**Product**
A frame kit for a four-rotor drone of the 450 class, for hobbyists building their first craft. They add motors, electronics and battery. We sell online. Broken, missing or mixed-up parts drive returns.

**Goals**
- 50,000 kits a year; USD 20 retail, USD 6 factory cost.
- One hand tool for the frame's fastenings, which survive ten rebuilds.
- A crashed corner is replaceable alone.
- The pilot can tell nose from tail in flight.
- A forward camera sees straight ahead.

**Size and mass**
- Built: within 400 mm square and 65 mm high; 320 g at most.
- Packed: no piece over 240 mm long.
- Only the landing feet touch level ground; 10 mm clearance elsewhere.

**Must accept**
- Motors 28 mm across, with M3 holes on crossed 16 and 19 mm centres. Their M3 x 8 screws enter 2.5 to 3.5 mm. The shaft end, 8 mm across, projects below.
- 10 inch (254 mm) propellers, 50 mm between neighbouring tips.
- Flight controller on M3 holes, 45 mm square.
- Battery: 11.1 V, up to 105 x 34 x 25 mm, held by 25 mm straps.

**Loads and duty**
- Payload 0.92 kg: drives, battery and camera.
- 15.5 N upward at each motor, bending 6 mm at most. Normal full thrust is 9.2 N.
- 50 N knock on one landing foot, from below or sideways.
- Rotors shake the frame at 4,300 rpm in hover, 7,600 at most.
- Battery current reaches four speed controllers without a bought harness: 17 A in hover, 72 A for ten seconds, warming 20 K at most.
- Outdoors, damp grass.

**Maker**
A contract manufacturer of consumer goods with sheet metal, machining, moulding, die casting, extrusion, composites, textiles, electronics and packing, in house or nearby.

## Design

**What the frame has to carry**

The frame has no moving axis. Motors and their bearings are the buyer's, so the frame's work is to hold four rotors in place. With 0.92 kg of payload, 0.28 kg of frame and 0.02 kg of fuse, the craft weighs 1.22 kg, or 12.0 N. The test load of 4 x 15.5 = 62 N is 5.2 times that.

The other cases are a 50 N knock on a foot, 72 A for ten seconds, and shaking at up to 7,600 / 60 = 127 Hz.

**1. Rotor positions: an X, 455 mm across**

- Propellers with 50 mm between tips need a motor diagonal of (254 + 50) x 1.414 = 430 mm. A 400 mm square with 40 mm motor pads allows (400 - 40) x 1.414 = 509 mm.
- I take 455 mm, in the 450 class. Neighbouring motors are 322 mm apart and the tips clear by 68 mm.
- A plus layout would put an arm and its leg in the middle of the camera's picture. Arms at 45 degrees leave the view straight ahead open.

**2. Four loose arms between two plates**

- A one-piece frame would be 362 mm across and break the 240 mm packing limit. It would also turn one broken corner into a whole new frame. A separate arm is 215.5 mm long.
- One centre plate could hold the arms, but all the bending would then pull on screws only 19.8 mm apart along the arm: 15.5 N x 172 mm / 19.8 mm = 135 N.
- Two plates 36 mm apart take the same bending mainly as opposed forces in their own planes: 15.5 x 172.5 / 36 = 74 N per arm. The upper plate is pushed inward and the lower one pulled outward.
- The space between them also takes the battery. Under the arm roots, which are 5 mm thick, 31 mm of height remains for a 25 mm pack. The gap between neighbouring posts is about 50 mm or more over most of its height and narrows to 36 mm right under the roots, for a pack 34 mm wide.

**3. One moulded arm does five jobs**

- Square aluminium tube would be stiffer and light. Each corner would then need a separate motor mount, leg, spacer and more screws. That works against the USD 6 cost and adds small parts to lose.
- I choose nylon with 30% glass fibre, injection moulded. Root, plate spacer, beam, motor pad and leg become one piece.
- All four arms come from one mould. At 200,000 arms a year it pays for hardened steel and side cores. Two arms are red for the nose and two black for the tail.

**4. The beam: an open truss, 10 mm deep**

- A solid beam of this outline would weigh about 50 g before its post, pad and leg (145 x 27 x 10 mm at 1.36 g/cm3). It would also cool slowly and sink.
- Two L-shaped rails carry the bending instead, with a 2.3 mm spine and 1.7 mm diagonal ribs between them. The rails are 2.4 mm thick below their bevel and widen to about 5 mm at the bottom.
- The beam is 31 mm wide near the plates, where the moment is largest, and narrows outward to a waist before the motor pad.
- The openings go right through, so the beam drains.

**5. Motor pad and leg**

- The pad is 5 mm thick at the screws, so an M3 x 8 screw enters the motor by about 3 mm. The 10 mm centre hole clears the shaft end.
- The leg stands under the motor, which gives a wide stance without separate landing gear. It is an open frame, 5.8 mm thick.
- Its inner strut spreads by 4 mm to each side toward the root, for a sideways landing.
- The price of this is that a broken leg means a new arm.

**6. The lower plate is also the wiring**

- A plain plate with a separate distribution board would add a piece and its fixings. Carbon sheet conducts, so it would need insulating from the solder joints.
- FR4 circuit board, 1.6 mm thick, carries the load and the current. It has two layers of 2 oz copper.
- There is one pair of solder pads for the battery and one inboard of each arm, with 2 mm between the poles.
- Copper stays 2.35 mm back from the middle slots, so M3 washers bear on laminate only.
- The upper plate is the same board stock. It carries the flight controller's holes and eight strap slots.

**7. One screw, 24 times**

- Every frame joint uses an M2.5 x 6 socket cap screw and a 2 mm key. The frame's screws can't be mixed up with each other.
- Screws cut straight into nylon would wear their threads over ten rebuilds. Each screw therefore runs in a 4 mm brass insert. Through a 1.6 mm plate the screw reaches 4.4 mm, so it uses the whole thread.
- At 0.4 N m a screw clamps with about 0.4 / (0.2 x 0.0025) = 800 N. With friction of 0.15, the two foot screws hold 240 N against the 74 N pull. A 50 N knock on the landing foot from below pulls with 50 x 163.5 / 36 = 227 N, too near 240 N for an assumed friction. The joint must be tested for slip, and given a locating step if it moves.
- A dry thread-lock patch resists the shaking.

**How each piece is made**

- **Arms:** the mould opens along the motor axis and parts at the lower edge of the rails' bevel, 2 mm below the top. This asks for 2 degrees of draft outside and in the truss, and 1 degree on most other cores. Side cores form the leg's windows and the underside of the pad.
- **Plates:** drilled, plated, etched and routed as ordinary two-layer boards. They need no forming tool, and the outline is free.
- **Bought:** 24 inserts, 24 screws and one fuse. The inserts have a 3.9 mm knurl and go hot into 3.5 mm holes.

**Wires**

- Speed controllers are tied under the arms. Their supply wires pass between the two feet of each post, through a 13 mm gap, to the nearest solder pads.
- Signal leads rise through oval windows in the arm root and upper plate.
- An 80 A strip fuse protects the battery lead. The factory bolts it between two short 4 mm2 wires and sleeves it; I allow 20 g for the whole. The buyer solders it into the plus wire right behind the battery plug, since the wire before it stays unprotected, and ties it on top of the lower plate, beside the pack. Underneath, it would take up the ground clearance.

**Assembly and repair**

1. At the factory, set six inserts in each arm, flush, so the plates bear on brass and the screws don't draw the inserts out. Test the lower plate for shorts.
2. The buyer lays the arms on their backs, red ones at the nose, puts the lower plate on the eight feet and runs in its screws, only snug.
3. The frame is turned onto its legs. The upper plate drops between four sloping steps in the arms, which centre it to 0.2 mm.
4. Its 16 screws are tightened crosswise, then the eight below.
5. To change an arm, take its motor off, free the controller and signal lead, and undo six frame screws. The solder joints on the plate stay.

**Check against the brief**

- **Built size:** met; 362 mm square (limit 400) and 56 mm high over the screw heads (limit 65).
- **Mass:** met as drawn; about 282 g, and 302 g with the fuse. Whether the stiffer arms asked for below fit in the 18 g left must still be checked.
- **Longest piece:** met; 215.5 mm.
- **Ground clearance:** met; 11.8 mm under the lower screw heads, where 10 mm is asked. The loaded craft puts 3.0 N on each leg, which at the estimated stiffness takes about 1 mm of that (5.4 x 3.0 / 15.5). In a harder landing these heads hit the ground. How hard must be worked out; the height limit leaves 9 mm for longer legs.
- **Propeller gap:** met; 68 mm.
- **Motor, flight controller and battery fit:** met; the pads have holes on 16 and 19 mm centres, the upper plate on a 45 mm square, and a strap through the upper plate's 28.4 mm slots holds a centred pack below that plate. The lower plate's strap slots start 54.4 mm from the centre, beyond the ends of a 105 mm pack, and serve other equipment.
- **Camera view straight ahead:** met; no arm lies there.
- **One tool, single-corner repair:** met for the frame; the motor's own screws are extra.
- **Ten rebuilds:** to be tested. The brass threads should last, but the lock patch weakens with reuse, so each spare arm comes with six new screws. Other rebuilds reuse the old patches, so the kit must also gain spare screws or liquid thread lock.
- **Payload, 0.92 kg:** to be tested in flight.
- **Bending under 15.5 N:** to be tested; estimated at 5.4 mm with damp nylon and rigid plates, a thin margin to 6 mm. The plates' own give must be worked out and added, and the rails deepened if the total is over.
- **50 N on a foot:** to be tested; estimated at 70 MPa against the 78 MPa I allow. The stress must be worked out both from below and sideways. A crash can break the leg.
- **Current:** to be tested; about 10 K of warming is estimated after ten seconds at 72 A. What 17 A in hover adds beforehand, in the plate and in the fuse's wires, has still to be calculated. Without a fuse, a short could set the battery or its lead on fire. The kit's fuse is rated at 80 A, above the 72 A. If battery and lead have 0.03 ohm, a short draws 11.1 / 0.03 = 370 A, 4.6 times the rating, which opens it. How fast it opens, and how warm it gets at 72 A, must be tested. That is 90% of its rating, so the link that melts will probably warm by more than 20 K, and the sleeve must stand it. That would miss the brief's limit and stays open: a higher-rated fuse that still opens in a short must be found.
- **Nose from tail:** to be tested by eye in flight.
- **Shaking:** missed, and a weak spot. The arm's sideways and twisting vibration is estimated at 70 to 80 Hz, and hover is 4,300 / 60 = 72 Hz. Moving it above 127 Hz takes about (127 / 75)² = 2.9 times the stiffness, which this open, light arm can't give. The buyer must balance the propellers and mount the flight controller on dampers. That still leaves the arm in resonance in hover, so before release it must be made stiffer sideways and in twist until it is clear of 72 Hz, even with damp nylon. The rails, ribs and glass content that do this within the mass left have to be worked out; the model still has the less stiff arms. Bursts of throttle may still pass through the new frequency, so the arm's stress and fatigue life there must be worked out too.
- **Damp grass:** to be tested. The beam drains. Two pockets in each motor pad lie over the leg and would hold water, so each has a 3 mm hole that drains it into the leg's upper window. The solder joints need a coating from the buyer.
- **Cost:** not costed. The shared arm mould, the lower plate that replaces a harness, standard board stock and the single screw size serve it. The fuse adds to it, and the stiffer arms will too. Whether USD 6 holds isn't shown until all pieces, assembly and packing are priced.
- **Broken or missing parts on arrival:** open; the packing, with a drop test and a count of the screws, has yet to be designed.

design.py (build123d, millimetres) builds the pieces and their assembly, and ends with product, the parts list, where each made piece names the folder of its shop programs.

FILE: design.py
"""F450 quadcopter frame kit: four moulded arms, screwed between a top plate and a power distribution board."""
import math

from build123d import *

# Frame. +x is forward, between the red arms.
MOTOR_RADIUS = 227.5  # 450 class: 495 over the pads
RED_ANGLES = (45, 315)
BLACK_ANGLES = (135, 225)
ARM_ANGLES = RED_ANGLES + BLACK_ANGLES
LEG_HEIGHT = 52.5
PLATE_GAP = 36
PLATE_THICKNESS = 1.6
PAYLOAD_KG = 0.92  # drives, battery and camera, up to a take-off mass of 1.22 kg with the fuse
THRUST = 15.5  # newtons of test load on each motor pad; a rotor gives 9.2
BATTERY_VOLTS = 11.1  # three lithium polymer cells

# Screw places on one side of an arm: from the frame's centre, and across.
INNER_SCREW = (36, 8.2)
OUTER_SCREW = (55.8, 11.4)
FOOT_SCREW = (55, 10.5)

# ISO 4762 M2.5 x 6 at 0.4 N m in a brass heat-set insert. A dry thread-lock patch holds it against the rotors' shaking
THREAD_D = 2.5
SCREW_LENGTH = 6
HEAD_D, HEAD_HEIGHT = 4.5, 2.5
KEY_SIZE, KEY_DEPTH = 2, 1.4
SCREW_CHAMFER, SOCKET_MOUTH_D = 0.25, 2.6

# Heat-set insert M2.5 x 4. Its knurl is larger than the moulded hole, and melts its way in. A flanged tip sets it flush,
# so that the plate bears on brass and the screw's preload doesn't draw it out.
INSERT_KNURL_D, INSERT_LENGTH = 3.9, 4
INSERT_INTERFERENCE = 0.4
INSERT_HOLE_D = INSERT_KNURL_D - INSERT_INTERFERENCE
INSERT_BOSS = 2 * INSERT_KNURL_D

# Arm. x runs out from the frame's centre, z = 0 is its top face.
DRAFT = 2
CORE_DRAFT = 1
BEAM_DEPTH = 10
BEVEL_WIDTH, BEVEL_DEPTH = 1.8, 2  # the mould parts at the bevel's lower edge
BEVEL_RUN_OUT = 4  # under the top plate's corner, short of the inserts
PAD_BEVEL = 0.8
EDGE_RADIUS = 1.2

# Root and post
ROOT_END, ROOT_HALF_WIDTH, ROOT_CORNER = 32, 12.8, 5
ROOT_DEPTH = 5.6
SHOULDER_START, SHOULDER_END, SHOULDER_RADIUS = 50, 53, 2
SEAT_STEP, SEAT_PLAY = 0.6, 0.2  # the sloping step leads the top plate's corner in, to within the screws' play
FOOT_START, FOOT_END, FOOT_WIDTH = 50.8, 59.8, INSERT_BOSS
INNER_GUSSET, OUTER_GUSSET = 12, 19
ROOT_WINDOW_X, ROOT_WINDOW_LENGTH, ROOT_WINDOW_WIDTH = 47.7, 18.5, 12
WINDOW_BEVEL_WIDTH, WINDOW_BEVEL_DEPTH = 1.4, 1
ARCH_START, ARCH_DEPTH, ARCH_RADIUS = 58.6, 12, 5.5
ROOT_POCKET_END, ROOT_POCKET_HALF_WIDTH = FOOT_SCREW[0] - INSERT_BOSS / 2, 10.2
CHANNEL_START, CHANNEL_END, POCKET_CORNER = 60.6, 206, 1.5
LAND_POCKET, LAND_POCKET_SIZE, LAND_SKIN = (66.8, 6.8), (12.4, 12.4), 3.8
INSERT_HOLE_DEPTH, INSERT_LEAD_IN = 5.5, 0.3
POST_CORE_D, POST_CORE_DEPTH = 3, 16.5

# Beam: corners of its side line, and the radii that blend them
BEAM_HALF_WIDTH = 15.7
BEAM_KNEE, KNEE_RADIUS = (96, 15), 400
BEAM_WAIST, WAIST_RADIUS = (152, 9.7), 330
RAIL = 2.4
LEDGE_WIDTH, LEDGE_SLOPE = 4.6, 48  # each rail is an L, with a sloping ledge inside
RAIL_FOOT = 5.1
SPINE = 2.3
RIB, RIB_DEPTH = 1.7, 8.5
TRUSS_START, FIRST_NODE, NODE_PITCH, NODE_COUNT, LAST_NODE = 74.5, 83.5, 24, 5, 207.5
RIB_REACH = (13.6, 13, 10.9, 9.8, 10.6, 13.4)  # where the diagonal ribs meet a rail
WINDOW_CORNER, RIB_EDGE_RADIUS = 0.6, 0.3
TUCK_START, TUCK_ANGLE = (176, 13.6), 1.5  # foot line of the 45 degree facet on each rail, toward the pad

# Motor pad: 2212 to 2216 outrunner, four M3 x 8 screws on crossed 16 and 19 mm centres
PAD_RADIUS, PAD_THICKNESS = 20, 5
PAD_RAMP_START, PAD_RAMP_END, PAD_RAMP_RADIUS = 207.5, 216, 5
RING_BORE, RING_WALL, RING_FOOT = 34.6, 1.5, 4.6
PAD_POCKET_DEPTH, FLOOR_RADIUS = 3, 0.4
HUB_D, SHAFT_HOLE_D = 13.2, 10
MOTOR_HOLE_PAIRS = ((45, 19), (135, 16))
MOTOR_HOLE_D, MOTOR_BOSS_D = 3.2, 6.2
SPOKE = 1.6
VENT_D, VENT_OFFSET = 9.6, 12
DRAIN_D, DRAIN_OFFSET = 3, 9  # from the two pockets over the leg into its upper window
SLIDE_DRAFT = 0.6  # of the pad's underside, which the leg's side cores form

# Leg: inner and outer x at its top and foot; its windows' corners and its hole in its middle plane, (x, z)
LEG_THICKNESS, LEG_EDGE_RADIUS = 5.8, 0.8
LEG_TOP, LEG_FOOT, LEG_FOOT_RADIUS = (210, 244), (211.5, 225.5), 2.5
UPPER_WINDOW = ((214.5, -30.5), (231.7, -24.3), (239.2, -4.6), (214, -4.6))
LOWER_WINDOW = ((215.3, -48), (222.6, -48), (228, -30.5), (215, -35.3))
LEG_WINDOW_CORNER = 2
FLARE_START, FLARE_END, FLARE_WIDTH = -26, -9, 4  # the inner strut spreads into the ramp, for a sideways landing
LEG_HOLE, LEG_HOLE_D = (230, -29), 3.8

# Both plates
PLATE_HOLE_D = 2.9
TOP_RING_D, BOTTOM_RING_D = 5.6, 6.2
GOLD_BORDER = 2.3

# Top plate
TOP_REACH, TOP_CORNER_HALF_WIDTH, TOP_CORNER_RADIUS = 62.2, 15.6, 3.5
TOP_WAIST = 48.2
TOP_OPENING_D = 28.4
TOP_SLOT_LENGTH = 28.4
TOP_SLOTS = ((22.7, 9.3), (39.2, 5.2))  # from the centre, width
TOP_WINDOW_RADIUS, TOP_WINDOW_LENGTH, TOP_WINDOW_WIDTH = 45.8, 22, 9
MOUNT_HOLE_D, MOUNT_SQUARE, MOUNT_CIRCLE = 3.2, 45, 50  # M3 flight controller on a 45 mm square, its sides along the arms

# Bottom plate. The battery lead comes in at +y.
BOTTOM_LENGTH, BATTERY_SIDE, PLAIN_SIDE = 180, 60, 58
TAB_HALF_WIDTH, TAB_CHAMFER = 29.2, 5.5
BOTTOM_REACH = 61.5
BOTTOM_EASE, BATTERY_SIDE_RADIUS, BOTTOM_CORNER = 2.5, 25, 1
MIDDLE_SLOT_LENGTHS, MIDDLE_SLOT_WIDTH, MIDDLE_SLOT_PITCH = (27.5, 38, 27.5), 3.3, 9
STRAP_SLOT, STRAP_SLOT_LENGTH, STRAP_SLOT_WIDTH = (69.4, 17), 30, 4.4
BOTTOM_WINDOW_LENGTH, BOTTOM_WINDOW_WIDTH, BOTTOM_WINDOW_CORNER = 32, 11.8, 2
CROSS_WINDOW_X, BATTERY_WINDOW_Y, PLAIN_WINDOW_Y = 45.3, 45.8, -41.6
FOOT_WINDOW_RADIUS, FOOT_WINDOW_LENGTH, FOOT_WINDOW_WIDTH = 49.2, 13.5, 9.6

# Its solder pads: a pair for the battery, and a pair inboard of each arm
PAD_SPACING = 15.2
ARM_PAD_RADIUS, ARM_PAD = 37.4, (6, 5)
BATTERY_PAD_RADIUS, BATTERY_PAD = 36, (6.5, 5.5)
PLUS_DISC_D = 63
POLE_GAP = 2  # between plus and minus on the solder side, bare or under the mask
SLOT_KEEP_OUT = 8  # no copper under an M3 washer of 7 mm, wherever it lies in a slot

SEAT_END = TOP_REACH + SEAT_PLAY
POST_DEPTH = SEAT_STEP + PLATE_GAP
SEAT_Z = LEG_HEIGHT - SEAT_STEP
FOOT_Z = LEG_HEIGHT - POST_DEPTH
BOTTOM_Z = FOOT_Z - PLATE_THICKNESS
NODES = [FIRST_NODE + k * NODE_PITCH for k in range(NODE_COUNT)] + [LAST_NODE]
RAIL_NODES = list(zip([TRUSS_START - RIB] + [(a + b) / 2 for a, b in zip(NODES, NODES[1:])], RIB_REACH))


def slope(degrees):
    return math.tan(math.radians(degrees))


def polar(radius, degrees):
    return radius * math.cos(math.radians(degrees)), radius * math.sin(math.radians(degrees))


def both_sides(*points):
    return [(x, side * y) for x, y in points for side in (1, -1)]


def round_the_frame(*points):
    """The places, on both sides of every arm, of points given on one side of one arm."""
    return [Rot(0, 0, angle) * Pos(point) for angle in ARM_ANGLES for point in both_sides(*points)]


TOP_SCREWS = round_the_frame(INNER_SCREW, OUTER_SCREW)
FOOT_SCREWS = round_the_frame(FOOT_SCREW)
MOUNT_HOLES = [*PolarLocations(MOUNT_SQUARE / math.sqrt(2), 4), *PolarLocations(MOUNT_CIRCLE / 2, 4, 45)]


def arm_plan(z, inset, bevel=0):
    """The arm's outline at height z, drawn in by inset all round, and along the beam by bevel more."""
    waist = (BEAM_WAIST[0], BEAM_WAIST[1] - inset - bevel)
    radius = PAD_RADIUS - inset - (PAD_BEVEL if bevel else 0)
    run, rise = waist[0] - MOTOR_RADIUS, waist[1]
    touch = polar(radius, math.degrees(math.atan2(rise, run) - math.acos(radius / math.hypot(run, rise))))
    touch = (MOTOR_RADIUS + touch[0], touch[1])
    shift = inset * slope(22.5)
    with BuildSketch(Plane.XY.offset(z)) as plan:
        with BuildLine():
            FilletPolyline((ROOT_END + inset, 0), (ROOT_END + inset, ROOT_HALF_WIDTH - inset),
                           (SHOULDER_START + shift, ROOT_HALF_WIDTH - inset), (SHOULDER_END + shift, BEAM_HALF_WIDTH - inset),
                           (SEAT_END - BEVEL_RUN_OUT, BEAM_HALF_WIDTH - inset),
                           radius=(max(ROOT_CORNER - inset, 1), SHOULDER_RADIUS, SHOULDER_RADIUS))
            Line((SEAT_END - BEVEL_RUN_OUT, BEAM_HALF_WIDTH - inset), (SEAT_END, BEAM_HALF_WIDTH - inset - bevel))
            FilletPolyline((SEAT_END, BEAM_HALF_WIDTH - inset - bevel), (BEAM_KNEE[0], BEAM_KNEE[1] - inset - bevel),
                           waist, touch, radius=(KNEE_RADIUS - inset, WAIST_RADIUS + inset))
            RadiusArc(touch, (MOTOR_RADIUS + radius, 0), radius)
            mirror(about=Plane.XZ)
        make_face()
    return plan.sketch


def post_side():
    """Seat, post and beam from the side."""
    lean = slope(DRAFT)
    tip = MOTOR_RADIUS + PAD_RADIUS
    with BuildSketch(Plane.XZ) as side:
        with BuildLine():
            FilletPolyline((SEAT_END + 2 * SEAT_STEP, SEAT_STEP), (SEAT_END, -SEAT_STEP), (0, -SEAT_STEP), (0, -ROOT_DEPTH),
                           (FOOT_START - lean * (POST_DEPTH - ROOT_DEPTH), -ROOT_DEPTH), (FOOT_START, -POST_DEPTH),
                           (FOOT_END, -POST_DEPTH), (FOOT_END + lean * (POST_DEPTH - BEAM_DEPTH), -BEAM_DEPTH),
                           (tip + 1, -BEAM_DEPTH), (tip + 1, SEAT_STEP), close=True,
                           radius=(0, 0, 0, 0, INNER_GUSSET, 0, 0, OUTER_GUSSET, 0, 0))
        make_face()
    return side.sketch


def under_pad():
    """The room under the motor pad, from the side: the beam runs out into the thinner pad."""
    end = MOTOR_RADIUS + 2 * PAD_RADIUS
    floor = -LEG_HEIGHT - PAD_RADIUS / 2
    with BuildSketch(Plane.XZ) as room:
        with BuildLine():
            FilletPolyline((PAD_RAMP_START, floor), (PAD_RAMP_START, -BEAM_DEPTH - 0.2), (PAD_RAMP_END, -PAD_THICKNESS),
                           (end, -PAD_THICKNESS), (end, floor), close=True, radius=(0, 0, PAD_RAMP_RADIUS, 0, 0))
        make_face()
    return room.sketch


def truss_openings():
    """The openings that spine, diagonal ribs and the pad's ring leave between the rails: drawn small, then grown to round their corners."""
    inside_rails = arm_plan(0, RAIL + WINDOW_CORNER)
    with BuildSketch() as truss:
        add(inside_rails)
        with Locations((TRUSS_START + WINDOW_CORNER, 0)):
            Rectangle(MOTOR_RADIUS - TRUSS_START - PAD_RADIUS / 4, 2 * PAD_RADIUS, align=(Align.MIN, Align.CENTER), mode=Mode.INTERSECT)
            Rectangle(MOTOR_RADIUS - TRUSS_START, SPINE + 2 * WINDOW_CORNER, align=(Align.MIN, Align.CENTER), mode=Mode.SUBTRACT)
        with Locations((MOTOR_RADIUS, 0)):
            Circle(RING_BORE / 2 + RING_WALL + WINDOW_CORNER, mode=Mode.SUBTRACT)
        for node, rail_node in [*zip(NODES, RAIL_NODES), *zip(NODES, RAIL_NODES[1:])]:
            for end in both_sides(rail_node):
                SlotCenterPoint(((node + end[0]) / 2, end[1] / 2), end, RIB + 2 * WINDOW_CORNER, mode=Mode.SUBTRACT)
        offset(amount=WINDOW_CORNER)
    return truss.sketch


def pad_pockets():
    """The four pockets that hub, screw bosses and spokes leave inside the pad's ring, rounded likewise."""
    with BuildSketch(Plane((MOTOR_RADIUS, 0, 0))) as pockets:
        Circle(RING_BORE / 2 - WINDOW_CORNER)
        Circle(HUB_D / 2 + WINDOW_CORNER, mode=Mode.SUBTRACT)
        for angle, span in MOTOR_HOLE_PAIRS:
            Rectangle(2 * PAD_RADIUS, SPOKE + 2 * WINDOW_CORNER, rotation=angle, mode=Mode.SUBTRACT)
            with PolarLocations(span / 2, 2, angle):
                Circle(MOTOR_BOSS_D / 2 + WINDOW_CORNER, mode=Mode.SUBTRACT)
        offset(amount=WINDOW_CORNER)
    return pockets.sketch


def leg():
    """The landing leg: an open frame in the arm's middle plane, with draft to both sides and a flare at its inner strut's root."""
    side = LEG_THICKNESS / 2
    spread = side + FLARE_WIDTH
    with BuildPart() as frame:
        with BuildSketch():
            with BuildLine():
                FilletPolyline((LEG_TOP[0], -PAD_POCKET_DEPTH - 1), (LEG_FOOT[0], -LEG_HEIGHT), (LEG_FOOT[1], -LEG_HEIGHT),
                               (LEG_TOP[1], -PAD_POCKET_DEPTH - 1), close=True, radius=(0, LEG_FOOT_RADIUS, LEG_FOOT_RADIUS, 0))
            make_face()
        extrude(amount=spread, taper=DRAFT)
        with BuildSketch(Plane.YZ.offset(PAD_RAMP_START)):
            with BuildLine():
                Polyline((FLARE_END, spread), (-2 * LEG_HEIGHT, spread), (-2 * LEG_HEIGHT, side), (FLARE_START, side))
                TangentArc((FLARE_START, side), (FLARE_END, spread), tangent=(1, 0))
            make_face()
        extrude(amount=LEG_HEIGHT, dir=(PAD_RAMP_END - PAD_RAMP_START, BEAM_DEPTH - PAD_THICKNESS, 0), mode=Mode.SUBTRACT)
        fillet([edge for edge in frame.edges(Select.NEW) if edge.center().Y < FLARE_END], LEG_EDGE_RADIUS)
        with BuildSketch(Plane.XY.offset(spread)):
            for window in (UPPER_WINDOW, LOWER_WINDOW):
                with BuildLine():
                    FilletPolyline(*window, close=True, radius=LEG_WINDOW_CORNER)
                make_face()
            with Locations(LEG_HOLE):
                Circle(LEG_HOLE_D / 2)
            offset(amount=FLARE_WIDTH * slope(DRAFT))
        extrude(amount=-spread, taper=DRAFT, mode=Mode.SUBTRACT)
        mirror(about=Plane.XY)
    return Rot(90, 0, 0) * frame.part


def slide_rooms():
    """The room under the pad on each side of the leg, rising outward by the side cores' draft."""
    face = under_pad().face()
    return [Solid.extrude(face, Vector(0, side, slope(SLIDE_DRAFT)) * 2 * PAD_RADIUS) for side in (1, -1)]


def truss_rooms():
    """The truss's openings as solids: they narrow at the rails' ledges and at the ring's foot."""
    ledge_top = -RIB_DEPTH + (LEDGE_WIDTH - RAIL / 2) * slope(LEDGE_SLOPE)
    with BuildPart() as rooms:
        extrude(truss_openings(), RIB_DEPTH, dir=(0, 0, -1), taper=DRAFT)
        loft([arm_plan(0, RAIL / 2), arm_plan(ledge_top, RAIL / 2), arm_plan(-RIB_DEPTH, LEDGE_WIDTH)], ruled=True, mode=Mode.INTERSECT)
        with BuildSketch(Plane((MOTOR_RADIUS, 0, -BEAM_DEPTH))):
            Circle(RING_BORE / 2 + RING_FOOT)
        extrude(amount=BEAM_DEPTH - PAD_POCKET_DEPTH, taper=DRAFT, mode=Mode.SUBTRACT)
    return rooms.part


def channel_plan(z):
    """The channel under the beam, between the rails' feet, as it is at height z."""
    growth = slope(CORE_DRAFT) * (-z - RIB_DEPTH)
    between_feet = arm_plan(0, RAIL_FOOT + POCKET_CORNER)
    start, end = CHANNEL_START + POCKET_CORNER, CHANNEL_END - POCKET_CORNER
    with BuildSketch(Plane.XY.offset(z)) as channel:
        with Locations((start, 0)):
            Rectangle(end - start, 2 * PAD_RADIUS, align=(Align.MIN, Align.CENTER))
        add(between_feet, mode=Mode.INTERSECT)
        offset(amount=POCKET_CORNER + growth)
    return channel.sketch


def insert_hole(core_depth):
    """The hole for an insert, down from z = 0, with its lead-in, and a tapered core below it."""
    bore, core = INSERT_HOLE_D / 2, POST_CORE_D / 2
    floor = [(core, -INSERT_HOLE_DEPTH), (core - slope(CORE_DRAFT) * (core_depth - INSERT_HOLE_DEPTH), -core_depth)] if core_depth else []
    with BuildPart() as hole:
        with BuildSketch(Plane.XZ):
            Polygon((0, 0), (bore + INSERT_LEAD_IN, 0), (bore, -INSERT_LEAD_IN), (bore, -INSERT_HOLE_DEPTH), *floor,
                    (0, -max(core_depth, INSERT_HOLE_DEPTH)), align=None)
        revolve(axis=Axis.Z)
    return hole.part


def make_arm():
    lean = slope(DRAFT)
    below_foot = POST_DEPTH + 1
    with BuildPart() as arm:
        # Body: bevelled above the parting line, drafted below it, cut to the side view
        loft([arm_plan(0, lean * BEVEL_DEPTH, BEVEL_WIDTH), arm_plan(-BEVEL_DEPTH, 0),
              arm_plan(-below_foot, lean * (below_foot - BEVEL_DEPTH))], ruled=True)
        extrude(post_side(), 2 * PAD_RADIUS, both=True, mode=Mode.INTERSECT)
        add(slide_rooms(), mode=Mode.SUBTRACT)
        lower_edges = [edge for edge in arm.edges() if edge.center().X > FOOT_SCREW[0] + 1 and abs(edge.center().Y) > 1
                       and -POST_DEPTH + 1 < edge.center().Z and edge.bounding_box().max.Z < -BEVEL_DEPTH - 1]
        fillet(lower_edges, EDGE_RADIUS)

        # Facets that tuck the rails in under the pad
        for side in (1, -1):
            with BuildSketch(Plane((TUCK_START[0], side * TUCK_START[1], -BEAM_DEPTH), (0, 1, 0), (1, 0, 0))):
                Polygon((-side, -1), (side * PAD_THICKNESS, -1), (side * PAD_THICKNESS, PAD_THICKNESS), align=None)
            extrude(amount=MOTOR_RADIUS - TUCK_START[0], dir=(1, side * slope(TUCK_ANGLE), 0), mode=Mode.SUBTRACT)

        # Truss from above, and the channel that opens it from below
        add(truss_rooms(), mode=Mode.SUBTRACT)
        top = arm.faces().filter_by(Plane.XY).sort_by(Axis.Z)[-1]
        fillet(top.inner_wires().edges(), RIB_EDGE_RADIUS)
        loft([channel_plan(-RIB_DEPTH), channel_plan(-below_foot)], ruled=True, mode=Mode.SUBTRACT)

        # Underside of the root: a cored land, two gussets each way, and an arch between the feet
        with BuildSketch(Plane.XY.offset(-below_foot)):
            with Locations(*both_sides(LAND_POCKET)):
                RectangleRounded(*LAND_POCKET_SIZE, POCKET_CORNER)
        extrude(amount=below_foot - LAND_SKIN, taper=CORE_DRAFT, mode=Mode.SUBTRACT)
        half_gap = FOOT_SCREW[1] - FOOT_WIDTH / 2
        for end, half_width in ((ROOT_POCKET_END, ROOT_POCKET_HALF_WIDTH), (ARCH_START, half_gap)):
            with BuildSketch(Plane.XY.offset(-below_foot)):
                RectangleRounded(2 * end, 2 * half_width, POCKET_CORNER)
            extrude(amount=below_foot - ROOT_DEPTH, taper=CORE_DRAFT, mode=Mode.SUBTRACT)
        crown = half_gap - slope(CORE_DRAFT) * (below_foot - ARCH_DEPTH)
        with BuildSketch(Plane.YZ.offset(ROOT_END)):
            with BuildLine():
                FilletPolyline((-half_gap, -below_foot), (-crown, -ARCH_DEPTH), (crown, -ARCH_DEPTH), (half_gap, -below_foot),
                               close=True, radius=(0, ARCH_RADIUS, ARCH_RADIUS, 0))
            make_face()
        extrude(amount=TRUSS_START - ROOT_END, mode=Mode.SUBTRACT)

        # Oval window for the signal lead, with a bevelled mouth
        throat = SEAT_STEP + WINDOW_BEVEL_DEPTH
        for depth, growth in ((SEAT_STEP, WINDOW_BEVEL_WIDTH), (throat, 0), (ROOT_DEPTH, -slope(CORE_DRAFT) * (ROOT_DEPTH - throat))):
            with BuildSketch(Plane((ROOT_WINDOW_X, 0, -depth))):
                Ellipse(ROOT_WINDOW_LENGTH / 2 + growth, ROOT_WINDOW_WIDTH / 2 + growth)
        loft(ruled=True, mode=Mode.SUBTRACT)

        # Holes for the inserts; those in the post go on as cores that thin it
        with Locations(Pos(0, 0, -SEAT_STEP)):
            with Locations(*both_sides(INNER_SCREW)):
                add(insert_hole(0), mode=Mode.SUBTRACT)
            with Locations(*both_sides(OUTER_SCREW)):
                add(insert_hole(POST_CORE_DEPTH), mode=Mode.SUBTRACT)
        with Locations(Location((0, 0, -POST_DEPTH), (180, 0, 0))):
            with Locations(*both_sides(FOOT_SCREW)):
                add(insert_hole(POST_CORE_DEPTH), mode=Mode.SUBTRACT)

        # Leg; the corners of its upper window blend into the pad
        add(leg())

        # Motor pad
        extrude(pad_pockets(), PAD_POCKET_DEPTH, dir=(0, 0, -1), taper=DRAFT, mode=Mode.SUBTRACT)
        floors = arm.faces(Select.LAST).filter_by(Plane.XY).group_by(Axis.Z)[0]
        fillet(floors.edges(), FLOOR_RADIUS)
        with BuildSketch(Plane((MOTOR_RADIUS, 0, 0))):
            Circle(SHAFT_HOLE_D / 2)
            with Locations(*both_sides((0, VENT_OFFSET))):
                Circle(VENT_D / 2)
            with Locations((-DRAIN_OFFSET, 0), (DRAIN_OFFSET, 0)):
                Circle(DRAIN_D / 2)
        extrude(amount=-PAD_THICKNESS - 1, taper=CORE_DRAFT, mode=Mode.SUBTRACT)
        with Locations((MOTOR_RADIUS, 0)):
            for angle, span in MOTOR_HOLE_PAIRS:
                with PolarLocations(span / 2, 2, angle):
                    Hole(MOTOR_HOLE_D / 2, PAD_THICKNESS + 1)
    return arm.part


def top_outline():
    """Four hollow sides between four cut corners."""
    tip = Vector(TOP_REACH, -TOP_CORNER_HALF_WIDTH).rotate(Axis.Z, 45)
    with BuildSketch() as outline:
        with BuildLine():
            for quarter in range(4):
                a, b, c, d = (Vector(p).rotate(Axis.Z, 90 * quarter) for p in ((tip.X, -tip.Y), (TOP_WAIST, 0), (tip.X, tip.Y), (tip.Y, tip.X)))
                ThreePointArc(a, b, c)
                Line(c, d)
        make_face()
        offset(amount=-TOP_CORNER_RADIUS, kind=Kind.INTERSECTION)
        offset(amount=TOP_CORNER_RADIUS)
    return outline.sketch


def top_slots():
    """Eight strap slots, and a window over each arm's root."""
    with BuildSketch() as slots:
        for radius, width in TOP_SLOTS:
            with PolarLocations(radius, 4):
                SlotOverall(TOP_SLOT_LENGTH, width, rotation=90)
        with PolarLocations(TOP_WINDOW_RADIUS, 4, 45):
            SlotOverall(TOP_WINDOW_LENGTH, TOP_WINDOW_WIDTH)
    return slots.sketch


def make_top_plate():
    with BuildPart() as plate:
        extrude(top_outline(), PLATE_THICKNESS)
        extrude(top_slots(), PLATE_THICKNESS, mode=Mode.SUBTRACT)
        Hole(TOP_OPENING_D / 2)
        with Locations(*TOP_SCREWS):
            Hole(PLATE_HOLE_D / 2)
        with Locations(*MOUNT_HOLES):
            Hole(MOUNT_HOLE_D / 2)
    return plate.part


def bottom_outline():
    """An octagon with a tab fore and aft; its corners are eased, and rounded on the battery side."""
    diagonal, end = BOTTOM_REACH * math.sqrt(2), BOTTOM_LENGTH / 2
    ease = BOTTOM_EASE / math.sqrt(2)

    def eased(y, way):
        return [(diagonal - y + way * BOTTOM_EASE, y), (diagonal - y - way * ease, y + way * ease)]

    tab = [(end, TAB_HALF_WIDTH - TAB_CHAMFER), (end - TAB_CHAMFER, TAB_HALF_WIDTH), *eased(TAB_HALF_WIDTH, 1)]
    plain = [(x, -y) for x, y in [*eased(PLAIN_SIDE, -1), *tab[::-1]]]
    with BuildSketch() as outline:
        with BuildLine():
            FilletPolyline((0, -PLAIN_SIDE), *plain, *tab, (diagonal - BATTERY_SIDE, BATTERY_SIDE), (0, BATTERY_SIDE),
                           radius=[BOTTOM_CORNER] * (len(plain) + len(tab)) + [BATTERY_SIDE_RADIUS])
            mirror(about=Plane.YZ)
        make_face()
    return outline.sketch


def side_window(y):
    with BuildSketch() as window:
        with Locations((0, y)):
            RectangleRounded(BOTTOM_WINDOW_LENGTH, BOTTOM_WINDOW_WIDTH, BOTTOM_WINDOW_CORNER)
    return window.sketch


def make_bottom_plate():
    with BuildPart() as plate:
        extrude(bottom_outline(), PLATE_THICKNESS)
        for y in (BATTERY_WINDOW_Y, PLAIN_WINDOW_Y):
            extrude(side_window(y), PLATE_THICKNESS, mode=Mode.SUBTRACT)
        with BuildSketch():
            for row, length in zip((-1, 0, 1), MIDDLE_SLOT_LENGTHS):
                with Locations((0, row * MIDDLE_SLOT_PITCH)):
                    SlotOverall(length, MIDDLE_SLOT_WIDTH)
            with GridLocations(2 * STRAP_SLOT[0], 2 * STRAP_SLOT[1], 2, 2):
                SlotOverall(STRAP_SLOT_LENGTH, STRAP_SLOT_WIDTH)
            with PolarLocations(CROSS_WINDOW_X, 2):
                RectangleRounded(BOTTOM_WINDOW_WIDTH, BOTTOM_WINDOW_LENGTH, BOTTOM_WINDOW_CORNER)
            with PolarLocations(FOOT_WINDOW_RADIUS, 4, 45):
                RectangleRounded(FOOT_WINDOW_LENGTH, FOOT_WINDOW_WIDTH, BOTTOM_CORNER)
        extrude(amount=PLATE_THICKNESS, mode=Mode.SUBTRACT)
        with Locations(*FOOT_SCREWS):
            Hole(PLATE_HOLE_D / 2)
    return plate.part


def make_insert():
    """As set: drawn to the wall of its hole, without the knurl's teeth that lie in the nylon"""
    with BuildPart() as insert:
        Cylinder(INSERT_HOLE_D / 2, INSERT_LENGTH, align=(Align.CENTER, Align.CENTER, Align.MAX))
        Hole(THREAD_D / 2)
    return insert.part


def make_screw():
    with BuildPart() as screw:
        Cylinder(HEAD_D / 2, HEAD_HEIGHT, align=(Align.CENTER, Align.CENTER, Align.MIN))
        Cylinder(THREAD_D / 2, SCREW_LENGTH, align=(Align.CENTER, Align.CENTER, Align.MAX))
        rims = screw.edges().filter_by(GeomType.CIRCLE).sort_by(Axis.Z)
        chamfer([rims[0], rims[-1]], SCREW_CHAMFER)
        with BuildSketch(Plane.XY.offset(HEAD_HEIGHT)):
            RegularPolygon(KEY_SIZE / 2, 6, major_radius=False)
        extrude(amount=-KEY_DEPTH, mode=Mode.SUBTRACT)
        with Locations((0, 0, HEAD_HEIGHT)):
            Cone(0, SOCKET_MOUTH_D / 2, SOCKET_MOUTH_D / 2, align=(Align.CENTER, Align.CENTER, Align.MAX), mode=Mode.SUBTRACT)
    return screw.part


if __name__ == "__main__":
    arm, insert, screw = make_arm(), make_insert(), make_screw()
    from_below = Rot(180, 0, 0)
    assembly = Compound(children=[
        Pos(0, 0, BOTTOM_Z) * make_bottom_plate(),  # Bottom plate-1
        Pos(0, 0, SEAT_Z) * make_top_plate(),  # Top plate-1
        *[Location((0, 0, LEG_HEIGHT), (0, 0, angle)) * arm for angle in RED_ANGLES],  # Red arm
        *[Location((0, 0, LEG_HEIGHT), (0, 0, angle)) * arm for angle in BLACK_ANGLES],  # Black arm
        *[Pos(0, 0, SEAT_Z) * place * insert for place in TOP_SCREWS],  # Insert
        *[Pos(0, 0, FOOT_Z) * place * from_below * insert for place in FOOT_SCREWS],  # Insert
        *[Pos(0, 0, SEAT_Z + PLATE_THICKNESS) * place * screw for place in TOP_SCREWS],  # Frame screw, thread lock
        *[Pos(0, 0, BOTTOM_Z) * place * from_below * screw for place in FOOT_SCREWS],  # Frame screw, thread lock
    ])

    arms = ["Red arm-1", "Red arm-2", "Black arm-1", "Black arm-2"]
    upper = range(1, len(TOP_SCREWS) + 1)
    lower = range(upper.stop, upper.stop + len(FOOT_SCREWS))

    def copies(piece, numbers):
        return [f"{piece}-{n}" for n in numbers]

    def inserts(name, numbers):
        """Those of the upper or lower inserts that sit in this arm."""
        each = len(numbers) // len(arms)
        return copies("Insert", numbers[arms.index(name) * each:][:each])

    # The kit is sold without motors, propellers, controllers, battery and cables, so it has no joint that moves and no drive.
    # Its one supply rail is the bottom plate's copper: 11.1 V from the buyer's battery at J1, 17 A in hover and 72 A briefly,
    # to the four speed controllers at J2 to J5. Their wires pass between the feet of each post, their signal leads
    # through the oval windows in root and top plate. The fuse for the battery lead is packed loose and isn't drawn.
    product = {
        "name": "F450 quadcopter frame kit",
        "yearly": 50000,
        "pieces": {
            "Bottom plate": {"folder": "bottom_plate", "material": "FR4", "finish": "black plastic"},
            "Top plate": {"folder": "top_plate", "material": "FR4", "finish": "black plastic"},
            "Red arm": {"folder": "arm", "material": "PA6-GF30", "finish": "#e8213c plastic"},
            "Black arm": {"folder": "arm", "material": "PA6-GF30", "finish": "#232428 plastic"},
            "Insert": {"bought": f"INSERT M{THREAD_D}x{INSERT_LENGTH}"},
            "Frame screw, thread lock": {"bought": f"ISO4762 M{THREAD_D}x{SCREW_LENGTH}", "finish": "zinc steel"},
        },
        "bodies": {"frame": ["Bottom plate-1"]},
        # The inserts are pressed in hot, with the interference between knurl and hole that their sizes give.
        "joins": [[copy, name, "press"] for name in arms for copy in inserts(name, upper) + inserts(name, lower)],
        "joints": [],
        "order": [
            *[{"group": f"{name} with inserts", "steps": [
                {"put": [name]},
                {"put": inserts(name, upper), "from": [0, 0, 1], "travel": 10},
                {"put": inserts(name, lower), "from": [0, 0, -1], "travel": 10}]} for name in arms],
            # The arms lie on their flat backs, feet up. The bottom plate is laid on the eight feet, and its screws are run in from above.
            {"put": [f"@{name} with inserts" for name in arms]},
            {"put": ["Bottom plate-1"], "from": [0, 0, -1], "travel": 40},
            {"put": copies("Frame screw, thread lock", lower), "from": [0, 0, -1], "travel": 10},
            # With these only snug, the frame is turned onto its legs. The top plate drops between the four steps and squares
            # the arms; its screws are started and tightened crosswise, and those in the feet are tightened last.
            {"put": ["Top plate-1"], "from": [0, 0, 1], "travel": 20},
            {"put": copies("Frame screw, thread lock", upper), "from": [0, 0, 1], "travel": 10},
        ],
        "show": [{"seconds": 6}],
        "tools": [{"on": "Bottom plate-1", "at": [0, MIDDLE_SLOT_PITCH / 2, FOOT_Z], "payload_kg": PAYLOAD_KG}],
        "carries": [{"on": ["Bottom plate-1"], "newtons": round(9.81 * PAYLOAD_KG, 1)}],
        "spec": {
            "size": [363, 363, 55],
            "grams": 282,
            "volts": BATTERY_VOLTS,
            "use": "outdoor",
            "rpm": 7600,  # of the buyer's rotors, which shake the frame
            "mates": [["Top plate-1", f"holes {MOUNT_SQUARE}"], *[[arms[0], f"PCD {span}"] for _, span in MOTOR_HOLE_PAIRS]],
            "loads": [{"on": name, "newtons": THRUST, "way": [0, 0, 1], "at": [*polar(MOTOR_RADIUS, angle), LEG_HEIGHT]}
                      for name, angle in zip(arms, ARM_ANGLES)],
        },
    }
